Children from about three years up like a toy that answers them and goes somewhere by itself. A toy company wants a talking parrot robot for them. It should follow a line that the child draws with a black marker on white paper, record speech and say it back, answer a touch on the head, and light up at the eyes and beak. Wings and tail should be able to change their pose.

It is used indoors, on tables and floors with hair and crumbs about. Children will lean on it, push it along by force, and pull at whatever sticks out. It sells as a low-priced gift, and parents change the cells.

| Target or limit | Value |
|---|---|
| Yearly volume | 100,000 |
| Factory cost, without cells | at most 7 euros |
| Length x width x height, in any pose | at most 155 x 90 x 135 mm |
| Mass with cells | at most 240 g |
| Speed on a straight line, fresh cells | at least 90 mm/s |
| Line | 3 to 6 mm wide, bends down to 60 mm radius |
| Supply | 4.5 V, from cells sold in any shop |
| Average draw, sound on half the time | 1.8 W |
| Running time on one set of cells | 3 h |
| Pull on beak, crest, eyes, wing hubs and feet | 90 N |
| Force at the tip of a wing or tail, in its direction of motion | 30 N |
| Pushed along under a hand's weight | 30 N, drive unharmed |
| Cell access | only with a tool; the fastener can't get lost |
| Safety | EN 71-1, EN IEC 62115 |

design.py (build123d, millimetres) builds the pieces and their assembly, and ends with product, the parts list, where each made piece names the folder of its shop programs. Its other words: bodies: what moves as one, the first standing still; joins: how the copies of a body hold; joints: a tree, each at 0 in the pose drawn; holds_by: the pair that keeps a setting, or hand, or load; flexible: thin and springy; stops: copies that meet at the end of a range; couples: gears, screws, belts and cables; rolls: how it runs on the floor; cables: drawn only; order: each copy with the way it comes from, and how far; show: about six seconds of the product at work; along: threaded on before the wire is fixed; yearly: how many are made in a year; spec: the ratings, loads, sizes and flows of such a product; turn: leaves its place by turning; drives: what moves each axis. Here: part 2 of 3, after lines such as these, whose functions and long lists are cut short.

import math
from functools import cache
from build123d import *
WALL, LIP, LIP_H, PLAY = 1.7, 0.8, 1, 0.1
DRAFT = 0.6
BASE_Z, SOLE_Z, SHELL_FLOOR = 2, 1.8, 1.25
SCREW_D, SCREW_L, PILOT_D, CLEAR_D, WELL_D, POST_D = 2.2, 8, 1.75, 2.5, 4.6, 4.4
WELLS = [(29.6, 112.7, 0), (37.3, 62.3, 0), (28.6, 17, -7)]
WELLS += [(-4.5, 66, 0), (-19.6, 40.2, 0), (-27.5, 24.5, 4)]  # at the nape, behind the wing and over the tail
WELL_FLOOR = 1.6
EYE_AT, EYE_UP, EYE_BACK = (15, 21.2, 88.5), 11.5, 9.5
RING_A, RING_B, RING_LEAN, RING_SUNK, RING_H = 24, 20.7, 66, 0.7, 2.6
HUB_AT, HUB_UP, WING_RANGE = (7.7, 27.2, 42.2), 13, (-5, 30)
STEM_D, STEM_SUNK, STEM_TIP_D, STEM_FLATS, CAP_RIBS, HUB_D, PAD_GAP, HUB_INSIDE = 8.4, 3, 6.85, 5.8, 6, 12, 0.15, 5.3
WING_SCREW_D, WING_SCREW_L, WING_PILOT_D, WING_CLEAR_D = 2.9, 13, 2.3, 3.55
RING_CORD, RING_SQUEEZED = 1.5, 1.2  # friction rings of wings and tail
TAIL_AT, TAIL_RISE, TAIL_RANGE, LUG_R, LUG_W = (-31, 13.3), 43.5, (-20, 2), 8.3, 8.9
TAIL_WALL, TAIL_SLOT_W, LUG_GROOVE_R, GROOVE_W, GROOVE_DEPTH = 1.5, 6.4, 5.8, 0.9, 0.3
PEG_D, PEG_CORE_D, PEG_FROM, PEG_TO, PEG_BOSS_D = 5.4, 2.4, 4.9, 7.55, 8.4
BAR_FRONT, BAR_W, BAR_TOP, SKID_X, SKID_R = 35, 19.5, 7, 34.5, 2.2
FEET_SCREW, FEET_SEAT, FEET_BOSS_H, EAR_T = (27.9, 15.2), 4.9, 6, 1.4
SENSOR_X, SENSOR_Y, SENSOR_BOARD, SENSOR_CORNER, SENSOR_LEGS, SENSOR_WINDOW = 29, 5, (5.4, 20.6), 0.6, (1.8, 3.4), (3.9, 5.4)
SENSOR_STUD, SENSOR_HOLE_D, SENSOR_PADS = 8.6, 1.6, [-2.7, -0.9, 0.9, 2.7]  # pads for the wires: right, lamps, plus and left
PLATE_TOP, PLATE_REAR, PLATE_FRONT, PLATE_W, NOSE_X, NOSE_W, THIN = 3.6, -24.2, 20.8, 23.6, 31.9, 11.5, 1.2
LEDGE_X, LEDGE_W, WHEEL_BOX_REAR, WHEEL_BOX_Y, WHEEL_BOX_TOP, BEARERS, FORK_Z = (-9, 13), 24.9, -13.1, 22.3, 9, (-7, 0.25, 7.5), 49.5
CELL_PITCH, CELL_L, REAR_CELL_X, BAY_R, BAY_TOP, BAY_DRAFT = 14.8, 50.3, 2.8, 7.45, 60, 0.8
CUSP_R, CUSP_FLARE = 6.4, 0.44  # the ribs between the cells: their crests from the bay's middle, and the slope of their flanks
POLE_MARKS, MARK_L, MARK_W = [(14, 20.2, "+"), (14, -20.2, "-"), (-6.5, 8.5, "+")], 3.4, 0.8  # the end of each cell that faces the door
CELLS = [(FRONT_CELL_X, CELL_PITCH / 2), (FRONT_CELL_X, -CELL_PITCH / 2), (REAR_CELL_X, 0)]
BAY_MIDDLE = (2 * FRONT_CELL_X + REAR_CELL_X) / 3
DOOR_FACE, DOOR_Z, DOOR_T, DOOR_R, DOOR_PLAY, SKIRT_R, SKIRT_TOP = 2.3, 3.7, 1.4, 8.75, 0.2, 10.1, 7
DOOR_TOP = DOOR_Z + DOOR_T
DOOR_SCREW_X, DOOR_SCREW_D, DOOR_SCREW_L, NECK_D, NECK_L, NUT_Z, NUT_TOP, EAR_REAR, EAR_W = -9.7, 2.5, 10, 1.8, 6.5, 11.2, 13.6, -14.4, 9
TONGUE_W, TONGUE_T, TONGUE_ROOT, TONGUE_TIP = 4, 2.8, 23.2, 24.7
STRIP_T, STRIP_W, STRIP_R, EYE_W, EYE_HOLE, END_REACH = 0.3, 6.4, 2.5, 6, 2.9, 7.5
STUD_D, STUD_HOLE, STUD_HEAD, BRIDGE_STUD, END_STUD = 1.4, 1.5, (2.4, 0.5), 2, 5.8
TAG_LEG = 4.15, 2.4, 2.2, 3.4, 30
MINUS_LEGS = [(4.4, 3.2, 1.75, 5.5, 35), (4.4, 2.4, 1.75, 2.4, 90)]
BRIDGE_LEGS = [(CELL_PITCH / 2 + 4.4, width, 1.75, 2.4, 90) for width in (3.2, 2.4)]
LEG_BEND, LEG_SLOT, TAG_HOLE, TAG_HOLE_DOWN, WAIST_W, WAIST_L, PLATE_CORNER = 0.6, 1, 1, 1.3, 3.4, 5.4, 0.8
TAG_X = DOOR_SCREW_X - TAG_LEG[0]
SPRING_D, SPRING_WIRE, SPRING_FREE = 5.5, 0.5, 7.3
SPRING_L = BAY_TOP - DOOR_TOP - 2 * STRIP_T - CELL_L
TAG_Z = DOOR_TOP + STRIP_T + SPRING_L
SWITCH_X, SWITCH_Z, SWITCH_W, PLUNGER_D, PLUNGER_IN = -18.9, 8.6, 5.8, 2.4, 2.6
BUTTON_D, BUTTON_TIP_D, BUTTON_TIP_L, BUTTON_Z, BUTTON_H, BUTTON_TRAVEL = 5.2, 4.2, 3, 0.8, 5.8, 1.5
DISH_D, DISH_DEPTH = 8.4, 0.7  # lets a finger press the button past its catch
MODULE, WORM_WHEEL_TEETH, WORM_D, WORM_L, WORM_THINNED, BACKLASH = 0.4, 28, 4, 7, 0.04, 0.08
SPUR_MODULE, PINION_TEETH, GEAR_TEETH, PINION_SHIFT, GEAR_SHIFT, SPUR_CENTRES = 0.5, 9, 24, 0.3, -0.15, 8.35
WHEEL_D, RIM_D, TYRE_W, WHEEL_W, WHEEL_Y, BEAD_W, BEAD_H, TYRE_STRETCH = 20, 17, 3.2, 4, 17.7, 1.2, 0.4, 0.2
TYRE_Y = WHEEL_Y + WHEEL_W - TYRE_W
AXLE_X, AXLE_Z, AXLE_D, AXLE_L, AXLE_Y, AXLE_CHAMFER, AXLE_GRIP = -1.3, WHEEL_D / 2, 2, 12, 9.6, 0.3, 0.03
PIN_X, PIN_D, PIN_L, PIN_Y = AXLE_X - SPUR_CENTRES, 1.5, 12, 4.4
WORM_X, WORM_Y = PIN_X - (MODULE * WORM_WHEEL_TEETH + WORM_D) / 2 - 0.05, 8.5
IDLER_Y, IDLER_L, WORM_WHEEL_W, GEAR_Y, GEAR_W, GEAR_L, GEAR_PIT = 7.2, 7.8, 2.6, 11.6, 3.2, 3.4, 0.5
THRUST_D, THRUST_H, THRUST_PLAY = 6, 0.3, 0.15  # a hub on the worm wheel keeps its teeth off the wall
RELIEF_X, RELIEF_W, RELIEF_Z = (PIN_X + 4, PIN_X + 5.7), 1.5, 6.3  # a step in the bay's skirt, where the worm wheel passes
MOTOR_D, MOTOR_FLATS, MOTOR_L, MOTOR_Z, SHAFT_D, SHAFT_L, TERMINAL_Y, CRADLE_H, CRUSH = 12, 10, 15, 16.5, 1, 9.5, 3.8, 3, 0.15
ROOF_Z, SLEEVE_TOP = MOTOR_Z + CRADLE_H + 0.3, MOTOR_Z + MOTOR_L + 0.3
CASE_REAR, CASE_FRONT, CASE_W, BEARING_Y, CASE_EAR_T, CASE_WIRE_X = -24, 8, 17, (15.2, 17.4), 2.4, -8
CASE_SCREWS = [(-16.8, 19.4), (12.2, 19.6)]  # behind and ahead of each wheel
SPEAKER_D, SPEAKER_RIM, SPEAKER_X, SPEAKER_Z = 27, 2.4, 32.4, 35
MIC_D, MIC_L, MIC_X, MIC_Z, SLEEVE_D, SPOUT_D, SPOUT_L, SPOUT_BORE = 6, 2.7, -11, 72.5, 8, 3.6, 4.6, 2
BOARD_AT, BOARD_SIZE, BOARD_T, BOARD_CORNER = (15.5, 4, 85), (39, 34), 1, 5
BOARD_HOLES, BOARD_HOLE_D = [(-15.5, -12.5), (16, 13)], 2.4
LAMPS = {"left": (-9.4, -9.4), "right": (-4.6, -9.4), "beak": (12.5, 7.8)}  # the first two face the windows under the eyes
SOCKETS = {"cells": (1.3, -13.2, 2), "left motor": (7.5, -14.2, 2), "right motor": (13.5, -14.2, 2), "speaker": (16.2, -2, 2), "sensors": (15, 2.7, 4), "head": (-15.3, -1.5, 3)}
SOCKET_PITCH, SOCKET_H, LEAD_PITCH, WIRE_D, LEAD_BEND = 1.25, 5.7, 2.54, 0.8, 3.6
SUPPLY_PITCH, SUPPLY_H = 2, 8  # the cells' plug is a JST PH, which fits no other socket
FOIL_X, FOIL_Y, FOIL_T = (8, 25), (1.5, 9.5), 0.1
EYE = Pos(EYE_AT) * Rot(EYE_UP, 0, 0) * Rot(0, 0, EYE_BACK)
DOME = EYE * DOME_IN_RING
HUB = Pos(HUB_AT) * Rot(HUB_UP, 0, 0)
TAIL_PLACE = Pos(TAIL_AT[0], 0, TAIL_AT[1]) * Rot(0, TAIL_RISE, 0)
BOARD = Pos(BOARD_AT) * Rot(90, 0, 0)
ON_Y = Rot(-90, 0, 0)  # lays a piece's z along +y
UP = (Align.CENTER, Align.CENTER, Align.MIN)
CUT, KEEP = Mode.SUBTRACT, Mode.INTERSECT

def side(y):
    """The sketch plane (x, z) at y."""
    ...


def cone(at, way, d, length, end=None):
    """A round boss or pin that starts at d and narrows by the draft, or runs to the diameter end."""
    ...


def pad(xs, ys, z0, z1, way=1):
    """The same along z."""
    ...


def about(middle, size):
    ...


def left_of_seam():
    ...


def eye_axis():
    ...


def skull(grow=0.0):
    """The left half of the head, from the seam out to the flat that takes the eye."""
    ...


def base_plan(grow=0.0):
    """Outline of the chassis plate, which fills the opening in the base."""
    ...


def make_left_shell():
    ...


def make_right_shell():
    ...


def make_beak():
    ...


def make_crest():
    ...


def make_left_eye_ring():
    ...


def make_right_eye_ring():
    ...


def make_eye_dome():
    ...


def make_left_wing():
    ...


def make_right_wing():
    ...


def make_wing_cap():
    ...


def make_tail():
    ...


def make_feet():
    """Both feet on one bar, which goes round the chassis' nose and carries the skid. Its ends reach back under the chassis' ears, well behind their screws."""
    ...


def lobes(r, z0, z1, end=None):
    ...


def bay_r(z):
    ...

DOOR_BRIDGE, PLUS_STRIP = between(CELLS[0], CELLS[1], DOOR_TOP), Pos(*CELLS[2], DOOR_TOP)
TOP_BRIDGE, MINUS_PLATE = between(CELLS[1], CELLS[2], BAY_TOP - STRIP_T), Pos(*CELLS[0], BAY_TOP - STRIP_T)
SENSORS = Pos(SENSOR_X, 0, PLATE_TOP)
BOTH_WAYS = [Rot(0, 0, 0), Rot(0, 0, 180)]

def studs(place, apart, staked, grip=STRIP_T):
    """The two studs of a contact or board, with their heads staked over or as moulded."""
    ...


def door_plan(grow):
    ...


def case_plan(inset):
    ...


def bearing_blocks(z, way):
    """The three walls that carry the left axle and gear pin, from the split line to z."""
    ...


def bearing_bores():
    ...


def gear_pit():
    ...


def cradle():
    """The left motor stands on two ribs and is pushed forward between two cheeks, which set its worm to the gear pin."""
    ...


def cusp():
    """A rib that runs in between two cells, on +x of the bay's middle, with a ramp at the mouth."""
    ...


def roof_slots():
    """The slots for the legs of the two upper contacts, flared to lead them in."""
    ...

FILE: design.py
def bay_room():
    """What the core hollows from below: the bay, the door's recess, the way of the plus strip and the pocket of its spring."""
    with BuildPart() as room:
        add(lobes(bay_r(DOOR_TOP), DOOR_TOP, BAY_TOP, BAY_R))
        add(cone((BAY_MIDDLE, 0, DOOR_TOP), (0, 0, 1), 2 * CUSP_R + 3.4, BAY_TOP - DOOR_TOP, 2 * CUSP_R + 0.6))
        add([Pos(BAY_MIDDLE, 0) * Rot(0, 0, turn) * cusp() for turn in (0, 120, 240)], mode=CUT)  # they keep each cell in its own lobe, over its contacts
        extrude(door_plan(DOOR_PLAY + 0.05).moved(Pos(0, 0, BASE_Z)), DOOR_TOP - BASE_Z, taper=1)
        add(lobes(DOOR_R + DOOR_PLAY - 0.02, DOOR_TOP, DOOR_TOP + 2 * DOOR_PLAY))
        add(pad((BAY_MIDDLE, TONGUE_ROOT + 0.05), about(0, TONGUE_W + 0.5), BASE_Z, SKIRT_TOP))
        add(pad((DOOR_SCREW_X, 0), about(0, EYE_W + 0.4), DOOR_TOP - 1, DOOR_TOP + 2 * STRIP_T))
        add(cone((DOOR_SCREW_X, 0, DOOR_TOP - 1), (0, 0, 1), EYE_W + 0.55, TAG_Z + STRIP_T - DOOR_TOP + 1))
        add(pad((TAG_X - 0.4, DOOR_SCREW_X), about(0, TAG_LEG[1] + 0.35), DOOR_TOP - 1, TAG_Z + STRIP_T))
        add(roof_slots())
    return room.part


def make_chassis(staked=True):
    (feet_x, feet_y), (front_x, front_y) = FEET_SCREW, CASE_SCREWS[1]
    ear_top, boss_top = BAR_TOP + EAR_T, BAR_TOP + FEET_BOSS_H
    with BuildPart() as chassis:
        # Gear case up to the split line
        extrude(case_plan(-0.07).moved(Pos(0, 0, PLATE_TOP)), AXLE_Z - PLATE_TOP, taper=DRAFT)
        extrude(case_plan(THIN).moved(Pos(0, 0, AXLE_Z)), PLATE_TOP - AXLE_Z, taper=DRAFT, mode=CUT)
        extrude(base_plan().moved(Pos(0, 0, PLATE_TOP)), BASE_Z - PLATE_TOP, taper=DRAFT)
        add(gear_pit(), mode=CUT)
        add(bearing_blocks(PLATE_TOP, -1))
        add(cradle())
        add(pad((CASE_FRONT - 0.6, front_x + 2), (CASE_W - 5, CASE_W + 0.2), AXLE_Z, PLATE_TOP, -1))
        # The wheel's box, on which the shell stands; the ledge over the shell's floor; the wheel's slot
        add(pad((WHEEL_BOX_REAR, front_x), (WHEEL_BOX_Y + 0.06, PLATE_W), WHEEL_BOX_TOP, PLATE_TOP, -1))
        add([pad(xs, (y, PLATE_W), WHEEL_BOX_TOP, PLATE_TOP, -1) for xs, y in (((WHEEL_BOX_REAR, WHEEL_BOX_REAR + THIN), CASE_W - 0.5), (about(front_x, 3.6), front_y + 1.2))])
        add(pad(LEDGE_X, (PLATE_W - 1, LEDGE_W), PLATE_TOP, PLATE_TOP + THIN, 0))
        add(pad(about(AXLE_X, 17.4), (BEARING_Y[1] + 0.07, WHEEL_BOX_Y), BASE_Z, PLATE_TOP, 0), mode=CUT)
        for x, y in CASE_SCREWS:
            add(cone((x, y, PLATE_TOP), (0, 0, 1), 4.9, AXLE_Z - PLATE_TOP))
            add(pad(about(x, 3), (CASE_W - 0.5, y), AXLE_Z, PLATE_TOP, -1))
            add(cone((x, y, AXLE_Z), (0, 0, 1), 3.6, 0.9, 3.4))
            add(cone((x, y, AXLE_Z + 1), (0, 0, -1), PILOT_D, AXLE_Z + 1 - PLATE_TOP), mode=CUT)
        # Nose: the seat of the sensor board with its windows, the wall that stiffens the catch of the door's tongue, and the side wall
        add(pad((PLATE_FRONT - 1, NOSE_X), (-1, NOSE_W), PLATE_TOP, BASE_Z))
        add(pad(about(SENSOR_X, SENSOR_WINDOW[0]), about(SENSOR_Y, SENSOR_WINDOW[1]), BASE_Z, PLATE_TOP, 0), mode=CUT)
        add(pad((TONGUE_TIP - 0.5, SENSOR_X - SENSOR_BOARD[0] / 2 - 0.15), (-1, NOSE_W - 0.5), PLATE_TOP, SKIRT_TOP))
        add(pad((PLATE_FRONT + 2, NOSE_X), (NOSE_W - 1.05, NOSE_W), PLATE_TOP, BAR_TOP, 0))
        # The ear that holds the foot, with its boss and gussets
        add(pad((PLATE_FRONT - THIN, PLATE_FRONT), (feet_y, BAR_W - 0.2), PLATE_TOP, ear_top, 0))
        with BuildSketch(Plane.XY.offset(BAR_TOP)):
            Polygon((PLATE_FRONT - 0.5, NOSE_W - 1), (feet_x + 1.9, NOSE_W - 1), (feet_x + 1.9, feet_y), (feet_x - 2.7, BAR_W - 0.2), (PLATE_FRONT - 0.5, BAR_W - 0.2), align=None)
        extrude(amount=EAR_T)
        add(cone((feet_x, feet_y, BAR_TOP), (0, 0, 1), POST_D + 0.1, FEET_BOSS_H))
        add([pad((PLATE_FRONT - 1.5, feet_x), about(feet_y - 0.4, 1.5), BAR_TOP, boss_top), pad((PLATE_FRONT + 2, feet_x + 1.9), (NOSE_W - 1.05, NOSE_W + 0.2), BAR_TOP, boss_top),
             pad(about(feet_x, 1.5), (NOSE_W - 0.5, feet_y), BAR_TOP, boss_top)])
        add(cone((feet_x, feet_y, BAR_TOP), (0, 0, 1), PILOT_D, FEET_BOSS_H), mode=CUT)
        # Cell bay with its skirt, the nut's boss and the switch's pocket
        add(lobes(bay_r(PLATE_TOP) + THIN, PLATE_TOP, BAY_TOP + THIN, BAY_R + THIN))
        add(lobes(SKIRT_R - 0.03, BASE_Z, PLATE_TOP, SKIRT_R) + lobes(SKIRT_R, PLATE_TOP, SKIRT_TOP))
        add(pad(RELIEF_X, about(IDLER_Y + THRUST_H, RELIEF_W), RELIEF_Z, SKIRT_TOP + 0.1, -1), mode=CUT)
        add(pad((AXLE_X - 1.8, AXLE_X + 1.8), (7, GEAR_Y - 1), PLATE_TOP, SKIRT_TOP))
        add(pad((EAR_REAR - 1.4, -4), about(0, EAR_W + 2.8), PLATE_TOP, SKIRT_TOP))
        add(pad((TAG_X - 1.7, -4.5), about(0, 8.55), SKIRT_TOP, NUT_Z))
        add(pad((TAG_X + 0.65, -4.5), about(0, 8.3), NUT_Z, NUT_TOP))
        add(pad((CASE_REAR + 0.6, EAR_REAR - 0.3), about(0, SWITCH_W + 0.4 + 2 * THIN + 0.3), PLATE_TOP, AXLE_Z))
        add(bearing_bores(), mode=CUT)
        add(left_of_seam(), mode=KEEP)
        mirror(about=Plane.XZ)
        add(bay_room(), mode=CUT)
        add(pad((TONGUE_ROOT, TONGUE_TIP + 0.3), about(0, TONGUE_W + 0.4), PLATE_TOP, SKIRT_TOP + 1, -1), mode=CUT)
        with BuildSketch(Plane.XY.offset(NUT_Z)):
            with Locations((DOOR_SCREW_X, 0)):
                RegularPolygon(5.1 / 2, 6, major_radius=False, rotation=30)  # takes an ISO 4032 M2.5 nut
        extrude(amount=NUT_TOP - NUT_Z, taper=-DRAFT, mode=CUT)
        add(cone((DOOR_SCREW_X, 0, TAG_Z), (0, 0, 1), 2.8, 3, 2.9), mode=CUT)
        add(pad((TAG_X - 0.35, TAG_X - 0.35 + LEG_SLOT), about(0, TAG_LEG[1] + 2 * PLAY), TAG_Z, NUT_Z, 0), mode=CUT)
        add(cone((SWITCH_X, 0, BASE_Z), (0, 0, 1), BUTTON_TIP_D + 0.3, PLATE_TOP - BASE_Z), mode=CUT)
        add(cone((SWITCH_X, 0, BASE_Z), (0, 0, 1), DISH_D, DISH_DEPTH, BUTTON_TIP_D), mode=CUT)
        add(cone((SWITCH_X, 0, PLATE_TOP), (0, 0, 1), BUTTON_D + 0.3, SWITCH_Z - PLATE_TOP, BUTTON_D + 0.45), mode=CUT)
        add(pad(about(SWITCH_X, SWITCH_W + 0.2), about(0, SWITCH_W + 0.2), SWITCH_Z, AXLE_Z, 0), mode=CUT)
        with BuildSketch(Plane.XY.offset(BASE_Z)):
            for x, y, pole in POLE_MARKS:
                with Locations((x, y)):
                    Rectangle(MARK_L, MARK_W)
                    if pole == "+":
                        Rectangle(MARK_W, MARK_L)
        extrude(amount=GROOVE_DEPTH, mode=CUT)
        add(studs(SENSORS * Rot(0, 0, 90), SENSOR_STUD, staked, BOARD_T))
    return chassis.part


def motor_plan(grow):
    with BuildSketch() as plan:
        Circle(MOTOR_D / 2 + grow)
        Rectangle(MOTOR_FLATS + 2 * grow, 20, mode=KEEP)
    return plan.sketch


def make_gear_cover():
    motor = Pos(WORM_X, WORM_Y)
    with BuildPart() as cover:
        extrude(case_plan(0).moved(Pos(0, 0, AXLE_Z)), ROOF_Z + THIN - AXLE_Z, taper=DRAFT)
        extrude(motor_plan(THIN + 0.22).moved(motor * Pos(0, 0, ROOF_Z + THIN)), SLEEVE_TOP - ROOF_Z, taper=DRAFT)
        extrude(case_plan(THIN).moved(Pos(0, 0, AXLE_Z)), ROOF_Z - AXLE_Z, taper=DRAFT, mode=CUT)
        add(bearing_blocks(ROOF_Z + THIN - 0.1, 1))
        add(pad(about(SWITCH_X - 0.6, 3), about(0, THIN), SWITCH_Z + SWITCH_W + 0.05, ROOF_Z, -1))  # holds the switch down
        add(pad(about(DOOR_SCREW_X, THIN), (1.6, PIN_Y + 1), NUT_TOP + 0.2, ROOF_Z, -1))  # keeps the door's nut in its pocket
        add(pad((CASE_FRONT - 1, CASE_SCREWS[1][0]), (CASE_W - THIN - 0.5, BEARING_Y[1] - 0.1), AXLE_Z, ROOF_Z + THIN))
        for x, y in CASE_SCREWS:
            add([cone((x, y, AXLE_Z), (0, 0, 1), 5.8, CASE_EAR_T), pad(about(x, 5.2), (CASE_W - 0.6, y), AXLE_Z, AXLE_Z + CASE_EAR_T)])
            add([cone((x, y, AXLE_Z), (0, 0, 1), 3.7, 1, 3.5), cone((x, y, AXLE_Z), (0, 0, 1), CLEAR_D, 3, CLEAR_D)], mode=CUT)
        # The motor's sleeve, with a funnel at its mouth and six crush ribs round the can
        extrude(motor_plan(0.34).moved(motor * Pos(0, 0, ROOF_Z)), SLEEVE_TOP - ROOF_Z, taper=DRAFT, mode=CUT)
        funnel = Solid.extrude_taper(motor_plan(0.6).face().moved(motor * Pos(0, 0, ROOF_Z)), (0, 0, 1), 20)
        add(funnel & pad((CASE_REAR + THIN + 0.12, 0), (0, CASE_W - THIN - 0.12), AXLE_Z, SLEEVE_TOP, 0), mode=CUT)
        on_flats = [(x, y) for x in about(WORM_X, MOTOR_FLATS + 1.4 - 2 * CRUSH) for y in about(WORM_Y, 4)]
        for x, y in on_flats + [(WORM_X, y) for y in about(WORM_Y, MOTOR_D + 1.4 - 2 * CRUSH)]:
            add([cone((x, y, ROOF_Z + 1), (0, 0, 1), 0.4, 2, 1.2), cone((x, y, ROOF_Z + 3), (0, 0, 1), 1.2, SLEEVE_TOP - ROOF_Z - 2.5, 1.4)])
        add(pad(about(WORM_X, 4.6), about(WORM_Y, 9.6), SLEEVE_TOP, SLEEVE_TOP + 2, 0), mode=CUT)  # window for the motor's boss and terminals
        add(bearing_bores(), mode=CUT)
        add(lobes(bay_r(AXLE_Z) + THIN + 0.2, AXLE_Z, ROOF_Z + 2, bay_r(AXLE_Z) + THIN + 0.33), mode=CUT)
        add(pad((CASE_FRONT - 2, CASE_FRONT + 1), (0, 12.8), AXLE_Z, ROOF_Z), mode=CUT)
        add(left_of_seam(), mode=KEEP)
        mirror(about=Plane.XZ)
        add(cone((CASE_WIRE_X, 0, ROOF_Z), (0, 0, 1), 2.8, THIN, 2.9), mode=CUT)  # the lead is laid in from the front
    return cover.part


def make_cell_door(staked=True):
    with BuildPart() as door:
        extrude(door_plan(0).moved(Pos(0, 0, DOOR_Z)), DOOR_T)
        add(lobes(DOOR_R - 1, DOOR_FACE, DOOR_Z, DOOR_R - 0.1))
        add(pad((DOOR_SCREW_X + 3, TONGUE_ROOT - 0.8), about(0, TONGUE_W), DOOR_FACE, DOOR_TOP, 0))
        add(pad((TONGUE_ROOT - 2.2, TONGUE_TIP), about(0, TONGUE_W), DOOR_Z, DOOR_Z + TONGUE_T, 0))
        chamfer(door.edges().filter_by(Axis.Y).group_by(Axis.X)[-1].sort_by(Axis.Z)[-1], 0.9)
        add(cone((DOOR_SCREW_X, 0, DOOR_Z), (0, 0, 1), DOOR_SCREW_D, DOOR_T, DOOR_SCREW_D), mode=CUT)  # tapped: the screw's neck runs free in it, and its thread keeps it in the door
        add(studs(DOOR_BRIDGE, BRIDGE_STUD, staked) + studs(PLUS_STRIP, END_STUD, staked))
    return door.part


def make_bridge_contact():
    with BuildPart() as plate:
        with BuildSketch():
            RectangleRounded(CELL_PITCH + STRIP_W, STRIP_W, STRIP_R)
            with GridLocations(2 * BRIDGE_STUD, 0, 2, 1):
                Circle(STUD_HOLE / 2, mode=CUT)
        extrude(amount=STRIP_T)
    return plate.part


def leg(reach, width, knee, end, fold, hole=False):
    """A contact's leg: it is bent up at reach, goes through a slot of the chassis, and is then folded outward at the height knee."""
    folded = Pos(reach, 0, knee) * Rot(0, fold, 0)
    with BuildPart() as strip:
        with BuildSketch(side(-width / 2)):
            with BuildLine():
                tip = (folded * Pos(0, 0, end)).position
                FilletPolyline((reach - 2, STRIP_T / 2), (reach, STRIP_T / 2), *[(reach, knee)] * bool(fold), (tip.X, tip.Z), radius=LEG_BEND + STRIP_T / 2)
            trace(line_width=STRIP_T)
        extrude(amount=width, dir=(0, 1, 0))
        if hole:
            add(folded * cone((-1, 0, end - TAG_HOLE_DOWN), (1, 0, 0), TAG_HOLE, 2, TAG_HOLE), mode=CUT)
    return strip.part


def roof_plan(bridge):
    """The +y half of an upper contact's outline, from +x to -x. The bridge's waist passes the rib between its two cells."""
    end, half = (CELL_PITCH * bridge + STRIP_W) / 2, STRIP_W / 2
    waist = [(WAIST_L / 2 + 2, half), (WAIST_L / 2, WAIST_W / 2)] * bridge
    return [(end, half), *waist, *[(-x, y) for x, y in waist[::-1]], (-end, half)]


def roof_contact(bridge, legs, folded):
    half = roof_plan(bridge)
    with BuildPart() as contact:
        with BuildSketch() as plan:
            Polygon(*half, *[(x, -y) for x, y in half[::-1]], align=None)
            fillet(plan.vertices(), PLATE_CORNER)
            if bridge:
                Circle(STUD_HOLE / 2, mode=CUT)  # for the pin of the mandrel that carries it up the bay
        extrude(amount=STRIP_T)
        for way, (*sizes, fold) in zip(BOTH_WAYS, legs):
            add(way * leg(*sizes, fold * folded, hole=fold < 90))
    return contact.part


def make_roof_bridge(folded=True):
    return roof_contact(True, BRIDGE_LEGS, folded)


def make_minus_contact(folded=True):
    """Its longer leg is the solder tag, which stands clear of the roof."""
    return roof_contact(False, MINUS_LEGS, folded)


def make_plus_contact():
    """Runs from under the rear cell to the door screw, where a spring bears on it."""
    reach = REAR_CELL_X - DOOR_SCREW_X
    with BuildPart() as strip:
        with BuildSketch():
            with Locations(((END_REACH - reach - EYE_W / 2) / 2, 0)):
                RectangleRounded(END_REACH + reach + EYE_W / 2, EYE_W, EYE_W / 2 - 0.2)
            with GridLocations(2 * END_STUD, 0, 2, 1):
                Circle(STUD_HOLE / 2, mode=CUT)
            with Locations((-reach, 0)):
                Circle(EYE_HOLE / 2, mode=CUT)
        extrude(amount=STRIP_T)
    return strip.part


def make_solder_tag(folded=True):
    """Its eye carries the spring that takes the current from the door, so that the supply doesn't hang on the screw's grip."""
    *sizes, fold = TAG_LEG
    with BuildPart() as tag:
        Cylinder(EYE_W / 2, STRIP_T, align=UP)
        Cylinder(EYE_HOLE / 2, STRIP_T, align=UP, mode=CUT)
        add(BOTH_WAYS[1] * leg(*sizes, fold * folded, hole=True))
    return tag.part


def make_cell_spring():
    """The room of the coil as fitted, where it presses with 4.7 N."""
    with BuildPart() as spring:
        Cylinder(SPRING_D / 2, SPRING_L, align=UP)
        Cylinder(SPRING_D / 2 - SPRING_WIRE, SPRING_L, align=UP, mode=CUT)
    return spring.part


def make_button():
    """Six crush ribs grip the switch's plunger, and its shoulder keeps it in the chassis."""
    with BuildPart() as button:
        add(cone((0, 0, BUTTON_H), (0, 0, -1), BUTTON_D, BUTTON_H - BUTTON_TIP_L))
        add(cone((0, 0, BUTTON_TIP_L), (0, 0, -1), BUTTON_TIP_D, BUTTON_TIP_L))
        fillet(button.edges().sort_by(Axis.Z)[0], 0.5)
        add(cone((0, 0, BUTTON_H), (0, 0, -1), PLUNGER_D - 0.8, BUTTON_H - 1.4), mode=CUT)
        with BuildSketch(Plane.XY.offset(BUTTON_H)):
            Circle(PLUNGER_D / 2 + 0.15)
            with PolarLocations(PLUNGER_D / 2 + 0.37, 6):
                Circle(0.4, mode=CUT)
        extrude(amount=-PLUNGER_IN, mode=CUT)
        add(cone((0, 0, BUTTON_H), (0, 0, -1), PLUNGER_D + 0.7, 0.5, PLUNGER_D - 0.2), mode=CUT)
    return button.part


# Gears and wheels


def gear_plan(module, teeth, shift, turn=0.0, flare=0.0):
    """Involute teeth of 20 degrees, one of them on x when turn is 0. Under the base circle each flank flares out by so much."""
    pressure, pitch = math.radians(20), module * teeth / 2
    base, root, tip = pitch * math.cos(pressure), pitch - module * (1.25 - shift), pitch + module * (1 + shift)

    def point(r, tooth, hand):
        roll = math.acos(min(base / r, 1))
        half = (math.pi / 2 + 2 * shift * math.tan(pressure) - BACKLASH / 2 / module) / teeth + math.tan(pressure) - pressure - math.tan(roll) + roll
        angle = 2 * math.pi * (tooth + turn) / teeth + hand * (half + flare / r * (r < base))
        return r * math.cos(angle), r * math.sin(angle)
    edges = []
    for k in range(teeth):
        for hand in (-1, 1):
            edges.append(Edge.make_line(point(root, k, hand), point(base, k, hand)))
            edges.append(Edge.make_three_point_arc(*(point(r, k, hand) for r in (base, (base + tip) / 2, tip))))
        edges += [Edge.make_line(point(tip, k, -1), point(tip, k, 1)), Edge.make_line(point(root, k, 1), point(root, k + 1, -1))]
    return Face(Wire(edges))


def bore(d, length):
    """A through bore with a lead-in at z = 0."""
    return [cone((0, 0, 0), (0, 0, 1), d, length, d), cone((0, 0, 0), (0, 0, 1), d + 0.6, 0.3, d)]


def make_compound_gear():
    with BuildPart() as gear:
        extrude(gear_plan(MODULE, WORM_WHEEL_TEETH, 0, 0.5), WORM_WHEEL_W, dir=(0, 0, 1))
        extrude(gear_plan(SPUR_MODULE, PINION_TEETH, PINION_SHIFT), IDLER_L - 0.2, dir=(0, 0, 1))
        Cylinder(1.55, IDLER_L, align=UP)
        with Locations((0, 0, -THRUST_H)):
            Cylinder(THRUST_D / 2, THRUST_H, align=UP)
            add(bore(PIN_D + 0.1, THRUST_H + IDLER_L), mode=CUT)
    return gear.part


def make_axle_gear():
    with BuildPart() as gear:
        extrude(gear_plan(SPUR_MODULE, GEAR_TEETH, GEAR_SHIFT, 0.5, 0.08), GEAR_W, dir=(0, 0, 1))
        Cylinder(2, GEAR_L, align=UP)
        add(bore(AXLE_D - AXLE_GRIP, GEAR_L), mode=CUT)
    return gear.part


def make_worm():
    """One start, right hand, with a crest on +x at z = 0. Its thread is thinned, since it lies askew in straight teeth."""
    lead, tip, root, slope = math.pi * MODULE, WORM_D / 2 + MODULE, WORM_D / 2 - 1.25 * MODULE, math.tan(math.radians(20))

    def gap(r):
        return lead / 4 + WORM_THINNED / 2 + (r - WORM_D / 2) * slope
    section = Face(Wire.make_polygon([(r, 0, lead / 2 + way * gap(r)) for r, way in ((root, -1), (tip + 0.1, -1), (tip + 0.1, 1), (root, 1))]))
    groove = Solid.sweep(section, Wire([Edge.make_helix(lead, lead, WORM_D / 2, (0, 0, lead / 2))]), is_frenet=True)
    with BuildPart() as worm:
        Cylinder(tip, WORM_L, rotation=(0, 0, 45))
        for turn in range(-4, 3):
            add(groove.moved(Pos(0, 0, turn * lead)), mode=CUT)
        add([Pos(0, 0, WORM_L / 2) * Rot(180, 0, 0) * s for s in bore(SHAFT_D - 0.01, WORM_L)], mode=CUT)
    return worm.part


def make_axle():
    # The header knurls it under gear and wheel; it is drawn plain
    with BuildPart() as axle:
        Cylinder(AXLE_D / 2, AXLE_L, align=UP)
        chamfer(axle.edges().filter_by(GeomType.CIRCLE), AXLE_CHAMFER)
    return axle.part

def bead(r, z):
    """The ridge round the rim that keeps the tyre from walking off either way."""
    low, high = about(z, BEAD_W)
    return [(r, low), (r + BEAD_H, low + 0.3), (r + BEAD_H, high - 0.3), (r, high)]


def make_wheel():
    """Only its hub comes near the gear case."""
    r, inner = RIM_D / 2, WHEEL_W - TYRE_W
    with BuildPart() as wheel:
        with BuildSketch(Plane.XZ):
            Polygon((0, 0), (2.2, 0), (2.25, WHEEL_W - THIN), (r - THIN - 0.05, WHEEL_W - THIN), (r - THIN, inner), (r - 0.3, inner), (r, inner + 0.3), *bead(r, inner + TYRE_W / 2),
                    (r, WHEEL_W - 0.3), (r - 0.3, WHEEL_W), (0, WHEEL_W), align=None)
        revolve(axis=Axis.Z)
        add(bore(AXLE_D - AXLE_GRIP, WHEEL_W), mode=CUT)
    return wheel.part


def make_tyre():
    r = RIM_D / 2 - TYRE_STRETCH
    with BuildPart() as tyre:
        with BuildSketch(Plane.XZ) as section:
            Polygon((r, 0), (WHEEL_D / 2, 0), (WHEEL_D / 2, TYRE_W), (r, TYRE_W), *bead(r, TYRE_W / 2)[::-1], align=None)
            fillet(section.vertices().group_by(Axis.X)[-1], 0.5)
        revolve(axis=Axis.Z)
    return tyre.part


# Electrics


def make_main_board():
    with BuildPart() as board:
        with BuildSketch():
            RectangleRounded(*BOARD_SIZE, BOARD_CORNER)
            with Locations(*BOARD_HOLES):
                Circle(BOARD_HOLE_D / 2, mode=CUT)
            with Locations(*LAMPS.values()), GridLocations(0, LEAD_PITCH, 1, 2):
                Circle(0.45, mode=CUT)
        extrude(amount=BOARD_T)
    return board.part


def make_sensor_board():
    with BuildPart() as board:
        with BuildSketch():
            RectangleRounded(*SENSOR_BOARD, SENSOR_CORNER)
            with GridLocations(0, 2 * SENSOR_STUD, 1, 2):
                Circle(SENSOR_HOLE_D / 2, mode=CUT)
        extrude(amount=BOARD_T)
    return board.part


def make_microphone_sleeve():
    """A cup round the capsule. Its spout leads the sound in, and shows as a dark nub at the back of the head."""
    with BuildPart() as sleeve:
        with Locations((0, 0, -MIC_L)):
            Cylinder(SLEEVE_D / 2, MIC_L + 1, align=UP)
            Cylinder(MIC_D / 2 - 0.05, MIC_L, align=UP, mode=CUT)
        add(cone((0, 0, 0), (0, 0, 1), SPOUT_D, SPOUT_L))
        fillet(sleeve.edges().sort_by(Axis.Z)[-1], 0.4)
        add(cone((0, 0, 1), (0, 0, 1), SPOUT_D + 1.6, 0.8, SPOUT_D - 0.1))
        Cylinder(SPOUT_BORE / 2, SPOUT_L, align=UP, mode=CUT)
        add(cone((0, 0, 0), (0, 0, 1), MIC_D - 1.4, 1.5, SPOUT_BORE), mode=CUT)
    return sleeve.part


# Bought parts


def make_motor_can():
    """A dot on its end cap marks the plus terminal."""
    with BuildPart() as can:
        extrude(motor_plan(0), MOTOR_L)
        with Locations((0, 0, -0.8)):
            Cylinder(2, MOTOR_L + 1.4, align=UP)
            Cylinder(SHAFT_D / 2 + 0.02, MOTOR_L, align=UP, mode=CUT)
        with Locations((0, TERMINAL_Y, MOTOR_L), (0, -TERMINAL_Y, MOTOR_L)):
            Box(1.5, 0.3, 2.2, align=UP)
        with Locations((1.5, TERMINAL_Y, MOTOR_L)):
            Cylinder(0.5, 0.4, mode=CUT)
    return can.part


def make_motor_shaft():
    """Ordered with a straight knurl under the worm."""
    with BuildPart() as shaft:
        with Locations((0, 0, -SHAFT_L)):
            Cylinder(SHAFT_D / 2, SHAFT_L + MOTOR_L - 0.85, align=UP)
        with BuildSketch(Plane.XY.offset(1 - SHAFT_L)):
            with PolarLocations(SHAFT_D / 2 - 0.06, 8):
                RegularPolygon(0.1, 4)
        extrude(amount=4)
    return shaft.part


def make_switch_body():
    with BuildPart() as body:
        Box(SWITCH_W, SWITCH_W, SWITCH_W, align=UP)
        Cylinder(PLUNGER_D / 2 + 0.05, 1, align=UP, mode=CUT)
        with Locations((0, 0, 1)):
            Cylinder(PLUNGER_D / 2 + 0.55, 1 + BUTTON_TRAVEL, align=UP, mode=CUT)
        with Locations((2, 1.6, SWITCH_W), (2, -1.6, SWITCH_W)):
            Box(0.4, 0.6, 1.5, align=UP)
    return body.part


def make_switch_plunger():
    with BuildPart() as plunger:
        foot = BUTTON_Z + BUTTON_H - PLUNGER_IN - SWITCH_Z
        with Locations((0, 0, foot)):
            Cylinder(PLUNGER_D / 2, 1 - foot, align=UP)
        with Locations((0, 0, 1)):
            Cylinder(PLUNGER_D / 2 + 0.5, 1, align=UP)
    return plunger.part


def make_speaker():
    with BuildPart() as speaker:
        with BuildSketch(Plane.XZ):
            r = SPEAKER_D / 2
            Polygon((0, -0.5), (4, -1.2), (r - 1.2, -0.5), (r - 1.2, 0), (r, 0), (r, -SPEAKER_RIM), (6.5, -SPEAKER_RIM), (6.5, -5), (0, -5), align=None)
        revolve(axis=Axis.Z)
    return speaker.part


def make_microphone():
    with BuildPart() as capsule:
        with Locations((0, 0, -MIC_L)):
            Cylinder(MIC_D / 2, MIC_L, align=UP)
    return capsule.part


def make_touch_foil():
    with BuildPart() as foil:
        add(pad(FOIL_X, FOIL_Y, 105, 122, 0) & skull(-WALL - 0.03))
        add(skull(-WALL - 0.03 - FOIL_T), mode=CUT)
    return foil.part


def lamp_body():
    with BuildPart() as body:
        Cylinder(1.9, 1, align=UP)
        Cylinder(1.5, 5.2, align=UP)
        fillet(body.edges().sort_by(Axis.Z)[-1], 1.4)
    return body.part


def make_eye_lamp():
    with BuildPart() as lamp:
        add(lamp_body())
        with Locations((0, 0, -1)), GridLocations(0, LEAD_PITCH, 1, 2):
            Box(0.5, 0.5, 2)
    return lamp.part


def make_beak_lamp():
    """The same lamp with its leads bent, so that it shines along the board."""
    with BuildPart() as lamp:
        add(Pos(2.6, 0, 2.2) * Rot(0, 90, 0) * lamp_body())
        for y in about(0, LEAD_PITCH):
            add([pad((-0.25, 0.25), about(y, 0.5), -2, 2.45, 0), pad((0, 2.7), about(y, 0.5), 1.95, 2.45, 0)])
    return lamp.part


def make_line_sensor():
    with BuildPart() as sensor:
        Box(3.4, 2.7, 1.5, align=UP)
        with GridLocations(*SENSOR_LEGS, 2, 2):
            Box(0.6, 1.2, 0.2, align=UP)
    return sensor.part


def make_connector(ways):
    """A PicoBlade header with its keyed plug pushed in."""
    with BuildPart() as connector:
        Box((ways - 1) * SOCKET_PITCH + 3, 3.2, SOCKET_H - 1, align=UP)
        Box((ways - 1) * SOCKET_PITCH + 1.8, 2.4, SOCKET_H, align=UP)
    return connector.part


def make_supply_connector():
    """A two-way JST PH header with its keyed plug pushed in; its pins stand off the middle."""
    with BuildPart() as connector:
        with Locations((0, -0.55)):
            Box(SUPPLY_PITCH + 3.9, 4.5, SUPPLY_H - 2, align=UP)
        Box(SUPPLY_PITCH + 3.8, 3, SUPPLY_H, align=UP)
    return connector.part


def make_cell():
    with BuildPart() as cell:
        Cylinder(7.15, CELL_L - 1.2, align=UP)
        chamfer(cell.edges().filter_by(GeomType.CIRCLE), 0.4)
        Cylinder(2.55, CELL_L, align=UP)
    return cell.part


def screw(d, length, head_d, head_h, point, tip_d):
    """A pan head screw with a cross recess."""
    with BuildPart() as made:
        with BuildSketch(Plane.XZ):
            Polygon((0, -length), (tip_d / 2, -length), (d / 2, point - length), (d / 2, 0), (head_d / 2, 0), (head_d / 2, head_h / 2), (head_d / 3, head_h), (0, head_h), align=None)
        revolve(axis=Axis.Z)
        with Locations((0, 0, head_h)):
            Box(d, 0.5, head_h, mode=CUT)
            Box(0.5, d, head_h, mode=CUT)
    return made.part


def make_door_screw():
    """A captive screw: its neck is thinner than the thread's core."""
    with BuildPart() as captive:
        add(screw(DOOR_SCREW_D, DOOR_SCREW_L, 5, 2.1, 0.3, 1.9))
        add(cone((0, 0, 0), (0, 0, -1), 3, NECK_L, 3) - cone((0, 0, 0), (0, 0, -1), NECK_D, NECK_L, NECK_D), mode=CUT)
    return captive.part


def make_nut():
    with BuildPart() as nut:
        with BuildSketch():
            RegularPolygon(2.5, 6, major_radius=False, rotation=30)
            Circle(1.25, mode=CUT)
        extrude(amount=2)
    return nut.part


def make_gear_pin():
    with BuildPart() as pin:
        Cylinder(PIN_D / 2, PIN_L, align=UP)
        chamfer(pin.edges().filter_by(GeomType.CIRCLE), 0.15)
    return pin.part


def make_o_ring(bore_d):
    with BuildPart() as ring:
        Torus((bore_d + RING_CORD) / 2, RING_CORD / 2)
    return ring.part


def pair(place):
    """The place of a round piece on the left, and its image on the right."""
    plane = Plane(place)
    origin, x, z = (Vector(v.X, -v.Y, v.Z) for v in (plane.origin, plane.x_dir, plane.z_dir))
    return [place, Plane(origin, x, z).location]


def across(x, y, z):
    return pair(Pos(x, y, z) * ON_Y)


RIGHT_EYE, RIGHT_HUB = Pos(EYE_AT[0], -EYE_AT[1], EYE_AT[2]) * Rot(-EYE_UP, 0, 0) * Rot(0, 0, -EYE_BACK), Pos(HUB_AT[0], -HUB_AT[1], HUB_AT[2]) * Rot(-HUB_UP, 0, 0)
OVER = Rot(180, 0, 0)
MOTORS = [Pos(WORM_X, y, MOTOR_Z) for y in (WORM_Y, -WORM_Y)]
MIC = Pos(MIC_X, 0, MIC_Z) * Rot(0, -90, 0)

if __name__ == "__main__":
    tapping, long_tapping, spring, cell = screw(SCREW_D, SCREW_L, 4.2, 1.8, 1.75, 0.4), screw(WING_SCREW_D, WING_SCREW_L, 5.5, 2.4, 2.3, 0.6), make_cell_spring(), make_cell()
    dome, cap, can, shaft, worm, compound, gear = make_eye_dome(), make_wing_cap(), make_motor_can(), make_motor_shaft(), make_worm(), make_compound_gear(), make_axle_gear()
    pin, axle, wheel, tyre, lamp, sensor = make_gear_pin(), make_axle(), make_wheel(), make_tyre(), make_eye_lamp(), make_line_sensor()
    two_way, wing_ring, tail_ring, low, high = make_connector(2), make_o_ring(STEM_D + PLAY), make_o_ring(PEG_D + PLAY), DOOR_TOP + STRIP_T, BAY_TOP - STRIP_T
    assembly = Compound(children=[
        Location() * make_left_shell(),  # Left shell-1
        Location() * make_right_shell(),  # Right shell-1
        Location() * make_beak(),  # Beak-1
        Location() * make_crest(),  # Crest-1
        EYE * make_left_eye_ring(),  # Left eye ring-1
        RIGHT_EYE * make_right_eye_ring(),  # Right eye ring-1
        *[place * dome for place in pair(DOME * ON_Y)],  # Eye dome
        HUB * make_left_wing(),  # Left wing-1
        RIGHT_HUB * make_right_wing(),  # Right wing-1
        *[place * cap for place in pair(HUB * ON_Y)],  # Wing cap
        *[place * wing_ring for place in pair(HUB * Pos(0, RING_SQUEEZED / 2 - PAD_GAP, 0) * ON_Y)],  # Wing friction ring
        TAIL_PLACE * make_tail(),  # Tail-1
        *[place * tail_ring for place in across(TAIL_AT[0], PEG_FROM + RING_SQUEEZED / 2, TAIL_AT[1])],  # Tail friction ring
        Location() * make_feet(),  # Feet-1
        Location() * make_chassis(),  # Chassis-1
        Location() * make_gear_cover(),  # Gear cover-1
        *[place * can for place in MOTORS],  # Motor can
        *[place * shaft for place in MOTORS],  # Motor shaft
        *[place * Pos(0, 0, AXLE_Z - MOTOR_Z) * worm for place in MOTORS],  # Worm
        *[place * pin for place in across(PIN_X, PIN_Y, AXLE_Z)],  # Gear pin
        *[place * compound for place in across(PIN_X, IDLER_Y, AXLE_Z)],  # Compound gear
        *[place * axle for place in across(AXLE_X, AXLE_Y, AXLE_Z)],  # Axle
        *[place * gear for place in across(AXLE_X, GEAR_Y, AXLE_Z)],  # Axle gear
        *[place * wheel for place in across(AXLE_X, WHEEL_Y, AXLE_Z)],  # Wheel
        *[place * tyre for place in across(AXLE_X, TYRE_Y, AXLE_Z)],  # Tyre
        Location() * make_cell_door(),  # Cell door-1
        DOOR_BRIDGE * make_bridge_contact(),  # Bridge contact-1
        TOP_BRIDGE * make_roof_bridge(),  # Roof bridge-1
        MINUS_PLATE * make_minus_contact(),  # Minus contact-1
        PLUS_STRIP * make_plus_contact(),  # Plus contact-1
        Pos(DOOR_SCREW_X, 0, TAG_Z) * make_solder_tag(),  # Solder tag-1
        *[Pos(*at, z) * spring for at, z in zip([*CELLS, (DOOR_SCREW_X, 0)], (high - SPRING_L, low) * 2)],  # Cell spring
        *[place * cell for place in (Pos(*CELLS[0], low + CELL_L) * OVER, Pos(*CELLS[1], high - CELL_L), Pos(*CELLS[2], low + CELL_L) * OVER)],  # Cell
        Pos(DOOR_SCREW_X, 0, NUT_Z) * make_nut(),  # Door nut-1
        Pos(DOOR_SCREW_X, 0, DOOR_Z) * OVER * make_door_screw(),  # Door screw-1
        Pos(SWITCH_X, 0, SWITCH_Z) * make_switch_body(),  # Switch body-1
        Pos(SWITCH_X, 0, SWITCH_Z) * make_switch_plunger(),  # Switch plunger-1
        Pos(SWITCH_X, 0, BUTTON_Z) * make_button(),  # Button-1
        SENSORS * make_sensor_board(),  # Sensor board-1
        *[SENSORS * Pos(0, y) * OVER * sensor for y in (SENSOR_Y, -SENSOR_Y)],  # Line sensor
        BOARD * make_main_board(),  # Main board-1
        *[BOARD * place * lamp for place in (Pos(LAMPS["left"]) * OVER, Pos(*LAMPS["right"], BOARD_T))],  # Eye lamp
        BOARD * Pos(*LAMPS["beak"], BOARD_T) * make_beak_lamp(),  # Beak lamp-1
        BOARD * Pos(*SOCKETS["cells"][:2], BOARD_T) * make_supply_connector(),  # Supply connector-1
        *[BOARD * Pos(*SOCKETS[name][:2], BOARD_T) * two_way for name in ("left motor", "right motor", "speaker")],  # Two-way connector
        BOARD * Pos(*SOCKETS["head"][:2], BOARD_T) * make_connector(3),  # Three-way connector-1
        BOARD * Pos(*SOCKETS["sensors"][:2], BOARD_T) * make_connector(4),  # Four-way connector-1
        Pos(SPEAKER_X, 0, SPEAKER_Z) * Rot(0, 90, 0) * make_speaker(),  # Speaker-1
        MIC * make_microphone(),  # Microphone-1
        MIC * make_microphone_sleeve(),  # Microphone sleeve-1
        Location() * make_touch_foil(),  # Touch foil-1
        *[Pos(x, -offset - WELL_FLOOR, z) * Rot(90, 0, 0) * tapping for x, z, offset in WELLS],  # Shell screw
        *[place * tapping for place in pair(DOME * Pos(0, -RING_SUNK - WALL, 0) * Rot(90, 0, 0))],  # Eye screw
        *[place * long_tapping for place in pair(HUB * Pos(0, -HUB_INSIDE, 0) * Rot(90, 0, 0))],  # Wing screw
        *[place * tapping for at in CASE_SCREWS for place in pair(Pos(*at, AXLE_Z + CASE_EAR_T))],  # Case screw
        *[place * tapping for place in pair(Pos(*FEET_SCREW, FEET_SEAT) * OVER)],  # Feet screw
        *[BOARD * Pos(x, y, BOARD_T) * tapping for x, y in BOARD_HOLES],  # Board screw
    ])


def lead(colour, start, way, via, end, arrives):
    """A wire from one terminal to another, by these points."""
    points = [Vector(p) for p in (start, *via, end)]
    ways = [Vector(way), *((b - a).normalized() + (c - b).normalized() for a, b, c in zip(points, points[1:], points[2:])), Vector(arrives)]
    return {"d": WIRE_D, "finish": colour + " plastic", "through": [["body", list(p), list(w.normalized())] for p, w in zip(points, ways)]}


def to_socket(colour, start, way, via, socket, pin):
    x, y, ways = SOCKETS[socket]
    pitch, height = (SUPPLY_PITCH, SUPPLY_H) if socket == "cells" else (SOCKET_PITCH, SOCKET_H)
    end = (BOARD * Pos(x + (pin - (ways + 1) / 2) * pitch, y, BOARD_T + height)).position
    toward = Vector(via[-1][0] - end.X, 0, via[-1][2] - end.Z).normalized()
    return lead(colour, start, way, [*via, end + toward * LEAD_BEND - Vector(0, LEAD_BEND + 1, 0)], end, (0, 1, 0))


def tag_hole(place, reach, _, knee, end, fold):
    return (place * Pos(reach, 0, knee) * Rot(0, fold, 0) * Pos(0, 0, end - TAG_HOLE_DOWN)).position


def motor_lead(hand, pin):
    """Both motors turn the same way, clockwise seen from the worm: on each, red goes to the terminal with the dot, on its +y side."""
    way = 1 if pin == 1 else -1
    y, terminal, out = hand * 11.5 + way * 0.55, hand * WORM_Y + way * TERMINAL_Y, hand * way * 0.6
    if hand > 0:
        over = [(6.5 + out, y - 2.5, 63), (14.5 + out, 4 + out, 63 + out), (21.6 - out, -3.6, 63.2 + out)]
    else:
        over = [(7.5, y, 62.4), (16, y - 1, 62.4), (26 + out, y + 1.5, 64 - out)]
    return to_socket(("red", "blue")[pin - 1], (WORM_X, terminal, MOTOR_Z + MOTOR_L + 2.2), (0.3, 0, 1), [(-13, (y + terminal) / 2, 39), (-4, y, 48), (2.8, y, 58), *over],
                     "left motor" if hand > 0 else "right motor", pin)


def sensor_lead(pin, colour):
    pad_y = SENSOR_PADS[pin - 1]
    x, y = (23.3, 24.3)[pin % 2 == 0], math.copysign(0.55, pad_y)
    return to_socket(colour, (SENSOR_X, pad_y, PLATE_TOP + BOARD_T), (-0.2, 0, 1), [(x + 2.6, (pad_y + y) / 2, 10), (x, y, 16), (x, y, 22), (x, y, 45), (x + 1.5, y, 57), (x + 8, y - 5, 68), (27.6 + 1.2 * pin, y - 10.5, 79)], "sensors", pin)


def made(folder, material, finish, **more):
    return {"folder": folder, "material": material, "finish": finish, **more}


def put(*copies, way=(0, 0, 1), travel=30, **more):
    return {"put": list(copies), "from": list(way), "travel": travel, **more}


def group(name, first, *steps):
    return {"group": name, "steps": [{"put": [first]}, *steps]}


def flank(name, n, hand):
    """A shell with its eye and wing."""
    eye, hub = (Vector(v.X, hand * v.Y, v.Z) for v in (eye_axis(), HUB_AXIS))
    return group(f"{name.lower()} side", f"{name} shell-1", put(f"{name} eye ring-1", way=eye), put(f"Eye dome-{n}", way=eye), put(f"Eye screw-{n}", way=-eye),
                 put(f"Wing friction ring-{n}", way=hub), put(f"{name} wing-1", way=hub), put(f"Wing cap-{n}", way=hub), put(f"Wing screw-{n}", way=-hub))


def drive_groups(n, hand):
    out, inward = (0, hand, 0), (0, -hand, 0)
    return [group(f"wheel {n}", f"Wheel-{n}", put(f"Tyre-{n}", way=inward)),
            group(f"axle {n}", f"Axle-{n}", put(f"Axle gear-{n}", way=inward), put(f"@wheel {n}", way=out)),
            group(f"idler {n}", f"Compound gear-{n}", put(f"Gear pin-{n}", way=inward)),
            {"group": f"motor {n}", "steps": [{"put": [f"Motor can-{n}", f"Motor shaft-{n}"]}, put(f"Worm-{n}", way=DOWN)]}]


def drive_steps(n):
    """The axle drops into its bearings; the idler is brought into mesh just above its own and rolls down into them; the motor slides forward into its cradle."""
    pitch_point = [PIN_X + SPUR_CENTRES * PINION_TEETH / (PINION_TEETH + GEAR_TEETH), 0, AXLE_Z]
    return [put(f"@axle {n}", travel=65), {"put": [f"@idler {n}"], "turn": {"at": pitch_point, "axis": [0, 1, 0], "angle": 21}, "path": [[-1.25, 0, 0], [0, 0, 65]]},
            {"put": [f"@motor {n}"], "path": [[-1.2, 0, 0], [0, 0, 65]]}]


WHITE, BLACK, MAGENTA, GEAR_WHITE = "#f4f4f4 plastic", "#141414 plastic", "#d0127a plastic", "#efe9d8 plastic"
HUB_AXIS, DOWN, RIGHT = (HUB * Pos(0, 1, 0)).position - HUB.position, (0, 0, -1), (0, -1, 0)
SIDES = [("left", 1, 1), ("right", 2, -1)]
MOTOR = "brushed DC motor FF-N20, 4.5 V 0.5 W, 8000 rpm, knurled shaft, with 100 nF suppression capacitor"
SWITCH = "self-locking push switch 5.8 x 5.8, 30 V 1 A"
CONNECTORS = ["Supply connector-1", "Three-way connector-1", "Four-way connector-1", *(f"Two-way connector-{n}" for n in range(1, 4))]
TAPPING = {"bought": f"TAPPING {SCREW_D}x{SCREW_L}"}

product = {
    "name": "Talking line-following parrot toy robot",
    "yearly": 100000,
    "pieces": {
        "Left shell": made("left_shell", "ABS", WHITE), "Right shell": made("right_shell", "ABS", WHITE),
        "Beak": made("beak", "ABS", MAGENTA), "Crest": made("crest", "ABS", MAGENTA), "Tail": made("tail", "ABS", MAGENTA),
        "Left eye ring": made("left_eye_ring", "ABS", MAGENTA), "Right eye ring": made("right_eye_ring", "ABS", MAGENTA),
        "Left wing": made("left_wing", "ABS", MAGENTA), "Right wing": made("right_wing", "ABS", MAGENTA),
        "Eye dome": made("eye_dome", "ABS", BLACK), "Wing cap": made("wing_cap", "ABS", BLACK), "Feet": made("feet", "ABS", BLACK),
        "Chassis": made("chassis", "ABS", WHITE, set=True), "Cell door": made("cell_door", "ABS", WHITE, set=True),
        "Gear cover": made("gear_cover", "ABS", WHITE), "Button": made("button", "ABS", BLACK),
        "Worm": made("worm", "acetal (POM)", GEAR_WHITE), "Compound gear": made("compound_gear", "PA6", GEAR_WHITE), "Axle gear": made("axle_gear", "acetal (POM)", GEAR_WHITE),
        "Axle": made("axle", "cold-heading steel C10C", "nickel"), "Wheel": made("wheel", "ABS", WHITE), "Tyre": made("tyre", "TPE", "black rubber"),
        "Bridge contact": made("bridge_contact", "steel DC01", "nickel"), "Plus contact": made("plus_contact", "steel DC01", "nickel"),
        "Roof bridge": made("roof_bridge", "steel DC01", "nickel", set=True), "Minus contact": made("minus_contact", "steel DC01", "nickel", set=True),
        "Solder tag": made("solder_tag", "steel DC01", "nickel", set=True),
        "Cell spring": made("cell_spring", "spring steel", "nickel"), "Microphone sleeve": made("microphone_sleeve", "TPE", "black rubber"),
        "Main board": made("main_board", "FR4", "green"), "Sensor board": made("sensor_board", "FR4", "green"),
        "Motor can": {"bought": MOTOR, "material": "steel", "finish": "zinc steel", "grams": 5},
        "Motor shaft": {"bought": MOTOR, "material": "steel", "finish": "steel", "grams": 0.15},
        "Switch body": {"bought": SWITCH, "material": "plastic", "finish": "black plastic", "grams": 0.3},
        "Switch plunger": {"bought": SWITCH, "material": "plastic", "finish": "blue plastic", "grams": 0.05},
        "Speaker": {"bought": "speaker 27 mm, 8 ohm 0.5 W", "material": "steel", "finish": "zinc steel", "grams": 4.5},
        "Microphone": {"bought": "electret microphone 6 x 2.7, 2 V", "material": "aluminium", "finish": "aluminium", "grams": 0.2},
        "Touch foil": {"bought": "self-adhesive copper foil 8 x 18 x 0.1, touch electrode", "material": "copper", "finish": "copper", "grams": 0.13, "flexible": True},
        "Line sensor": {"bought": "reflective infrared sensor ITR8307, 1.2 V 20 mA", "material": "plastic", "finish": "black plastic", "grams": 0.03},
        "Eye lamp": {"bought": "white LED 3 mm, 3 V 10 mA", "material": "plastic", "finish": "clear", "grams": 0.1},
        "Beak lamp": {"bought": "white LED 3 mm with bent leads, 3 V 10 mA", "material": "plastic", "finish": "clear", "grams": 0.1},
        **{f"{word}-way connector": {"bought": f"PicoBlade 1.25 header and plug, {ways}-way, 1 A", "material": "plastic", "finish": "#efe9d8 plastic", "grams": 0.05 * ways}
           for word, ways in (("Two", 2), ("Three", 3), ("Four", 4))},
        "Supply connector": {"bought": "JST PH 2.0 header and plug, 2-way, 2 A", "material": "plastic", "finish": "#efe9d8 plastic", "grams": 0.2},
        "Cell": {"bought": "CELL AA", "grams": 23}, "Gear pin": {"bought": f"ISO2338 {PIN_D}x{PIN_L}"}, "Door nut": {"bought": "ISO4032 M2.5"},
        "Door screw": {"bought": "captive pan head screw M2.5 x 10, cross recess", "material": "steel", "finish": "nickel", "grams": 0.5,
                       "threads": [{"male": True, "d": DOOR_SCREW_D, "pitch": 0.45, "from": [0, 0, -NECK_L], "to": [0, 0, -DOOR_SCREW_L]}]},
        "Wing friction ring": {"bought": f"ORING {STEM_D + PLAY:g}x{RING_CORD}"}, "Tail friction ring": {"bought": f"ORING {PEG_D + PLAY:g}x{RING_CORD}"},
        **{f"{where} screw": TAPPING for where in ("Shell", "Eye", "Case", "Feet", "Board")}, "Wing screw": {"bought": f"TAPPING {WING_SCREW_D}x{WING_SCREW_L}"},
    },
    "bodies": {
        "body": ["Left shell-1"],
        **{name: copies for s, n, _ in SIDES for name, copies in (
            (f"{s} wheel", [f"Axle-{n}", f"Axle gear-{n}", f"Wheel-{n}", f"Tyre-{n}"]), (f"{s} idler", [f"Compound gear-{n}"]),
            (f"{s} rotor", [f"Motor shaft-{n}", f"Worm-{n}"]), (f"{s} wing", [f"{s.title()} wing-1"]))},
        "tail": ["Tail-1"], "button": ["Switch plunger-1", "Button-1"],
    },
    "joins": [
        *[join for _, n, _ in SIDES for join in (
            [f"Worm-{n}", f"Motor shaft-{n}", "press"], [f"Axle gear-{n}", f"Axle-{n}", "press"], [f"Wheel-{n}", f"Axle-{n}", "press"], [f"Tyre-{n}", f"Wheel-{n}", "press"],
            [f"Motor can-{n}", "Gear cover-1", "press"], [f"Line sensor-{n}", "Sensor board-1", "solder"], [f"Eye lamp-{n}", "Main board-1", "solder"])],
        *[[copy, "Main board-1", "solder"] for copy in ("Beak lamp-1", *CONNECTORS)],
        ["Cell door-1", "Bridge contact-1", "stake"], ["Cell door-1", "Plus contact-1", "stake"], ["Chassis-1", "Sensor board-1", "stake"],
        *[[copy, "Chassis-1", "stake"] for copy in ("Roof bridge-1", "Minus contact-1", "Solder tag-1")],
        *[[f"Cell spring-{n}", copy, "solder"] for n, copy in enumerate(("Minus contact-1", "Bridge contact-1", "Roof bridge-1", "Solder tag-1"), 1)],
        ["Button-1", "Switch plunger-1", "press"],
        ["Microphone-1", "Microphone sleeve-1", "press"], ["Touch foil-1", "Left shell-1", "glue"],
    ],
    "joints": [
        *[joint for s, n, hand in SIDES for joint in (
            {"name": f"{s} wheel", "type": "hinge", "on": "body", "moves": f"{s} wheel", "at": [AXLE_X, hand * (TYRE_Y + TYRE_W / 2), AXLE_Z], "axis": [0, 1, 0]},
            {"name": f"{s} idler", "type": "hinge", "on": "body", "moves": f"{s} idler", "at": [PIN_X, hand * WORM_Y, AXLE_Z], "axis": [0, 1, 0]},
            {"name": f"{s} rotor", "type": "hinge", "on": "body", "moves": f"{s} rotor", "at": [WORM_X, hand * WORM_Y, MOTOR_Z], "axis": [0, 0, 1]},
            {"name": f"{s} wing", "type": "hinge", "on": "body", "moves": f"{s} wing", "at": [HUB_AT[0], hand * HUB_AT[1], HUB_AT[2]], "axis": [0, HUB_AXIS.Y, hand * HUB_AXIS.Z],
             "range": list(WING_RANGE), "holds_by": [f"Wing friction ring-{n}", f"{s.title()} wing-1"]})],
        {"name": "tail", "type": "hinge", "on": "body", "moves": "tail", "at": [TAIL_AT[0], 0, TAIL_AT[1]], "axis": [0, 1, 0], "range": list(TAIL_RANGE), "holds_by": ["Tail friction ring-1", "Tail-1"]},
        {"name": "button", "type": "slide", "on": "body", "moves": "button", "at": [SWITCH_X, 0, SWITCH_Z], "axis": [0, 0, 1], "range": [0, BUTTON_TRAVEL], "holds_by": ["Switch body-1", "Switch plunger-1"]},
    ],
    "stops": [
        *[{"joint": f"{s} wing", "at": at, "between": [f"{s.title()} wing-1", f"{s.title()} shell-1"]} for s, _, _ in SIDES for at in WING_RANGE],
        *[{"joint": "tail", "at": at, "between": ["Tail-1", "Left shell-1"]} for at in TAIL_RANGE],
        *[{"joint": "button", "at": at, "between": ["Switch plunger-1", "Switch body-1"]} for at in (0, BUTTON_TRAVEL)],
    ],
    "couples": [couple for s, n, _ in SIDES for couple in (
        {"follows": f"{s} idler", "drive": f"{s} wheel", "ratio": -GEAR_TEETH / PINION_TEETH, "between": [f"Compound gear-{n}", f"Axle gear-{n}"]},
        {"follows": f"{s} rotor", "drive": f"{s} idler", "ratio": -WORM_WHEEL_TEETH, "between": [f"Worm-{n}", f"Compound gear-{n}"]})],
    # Worms, teeth, pins and axles take silicone grease (NLGI 2, safe on ABS, 0.1 g a side) before the cover goes on; greased, the train passes half of the motor's work.
    # 0.15 mN m at 8000 rpm, through 74.7 to 1, then gives 5.6 mN m, and 4 when the grease is old, at 107 rpm: 112 mm/s
    "drives": [{"joint": f"{s} wheel", "by": [f"Motor can-{n}", f"Motor shaft-{n}"], "rated": 0.004, "peak": 0.012, "speed": 642} for s, n, _ in SIDES],
    "rolls": {"along": [1, 0, 0], "wheels": [[f"{s} wheel", f"Tyre-{n}"] for s, n, _ in SIDES]},
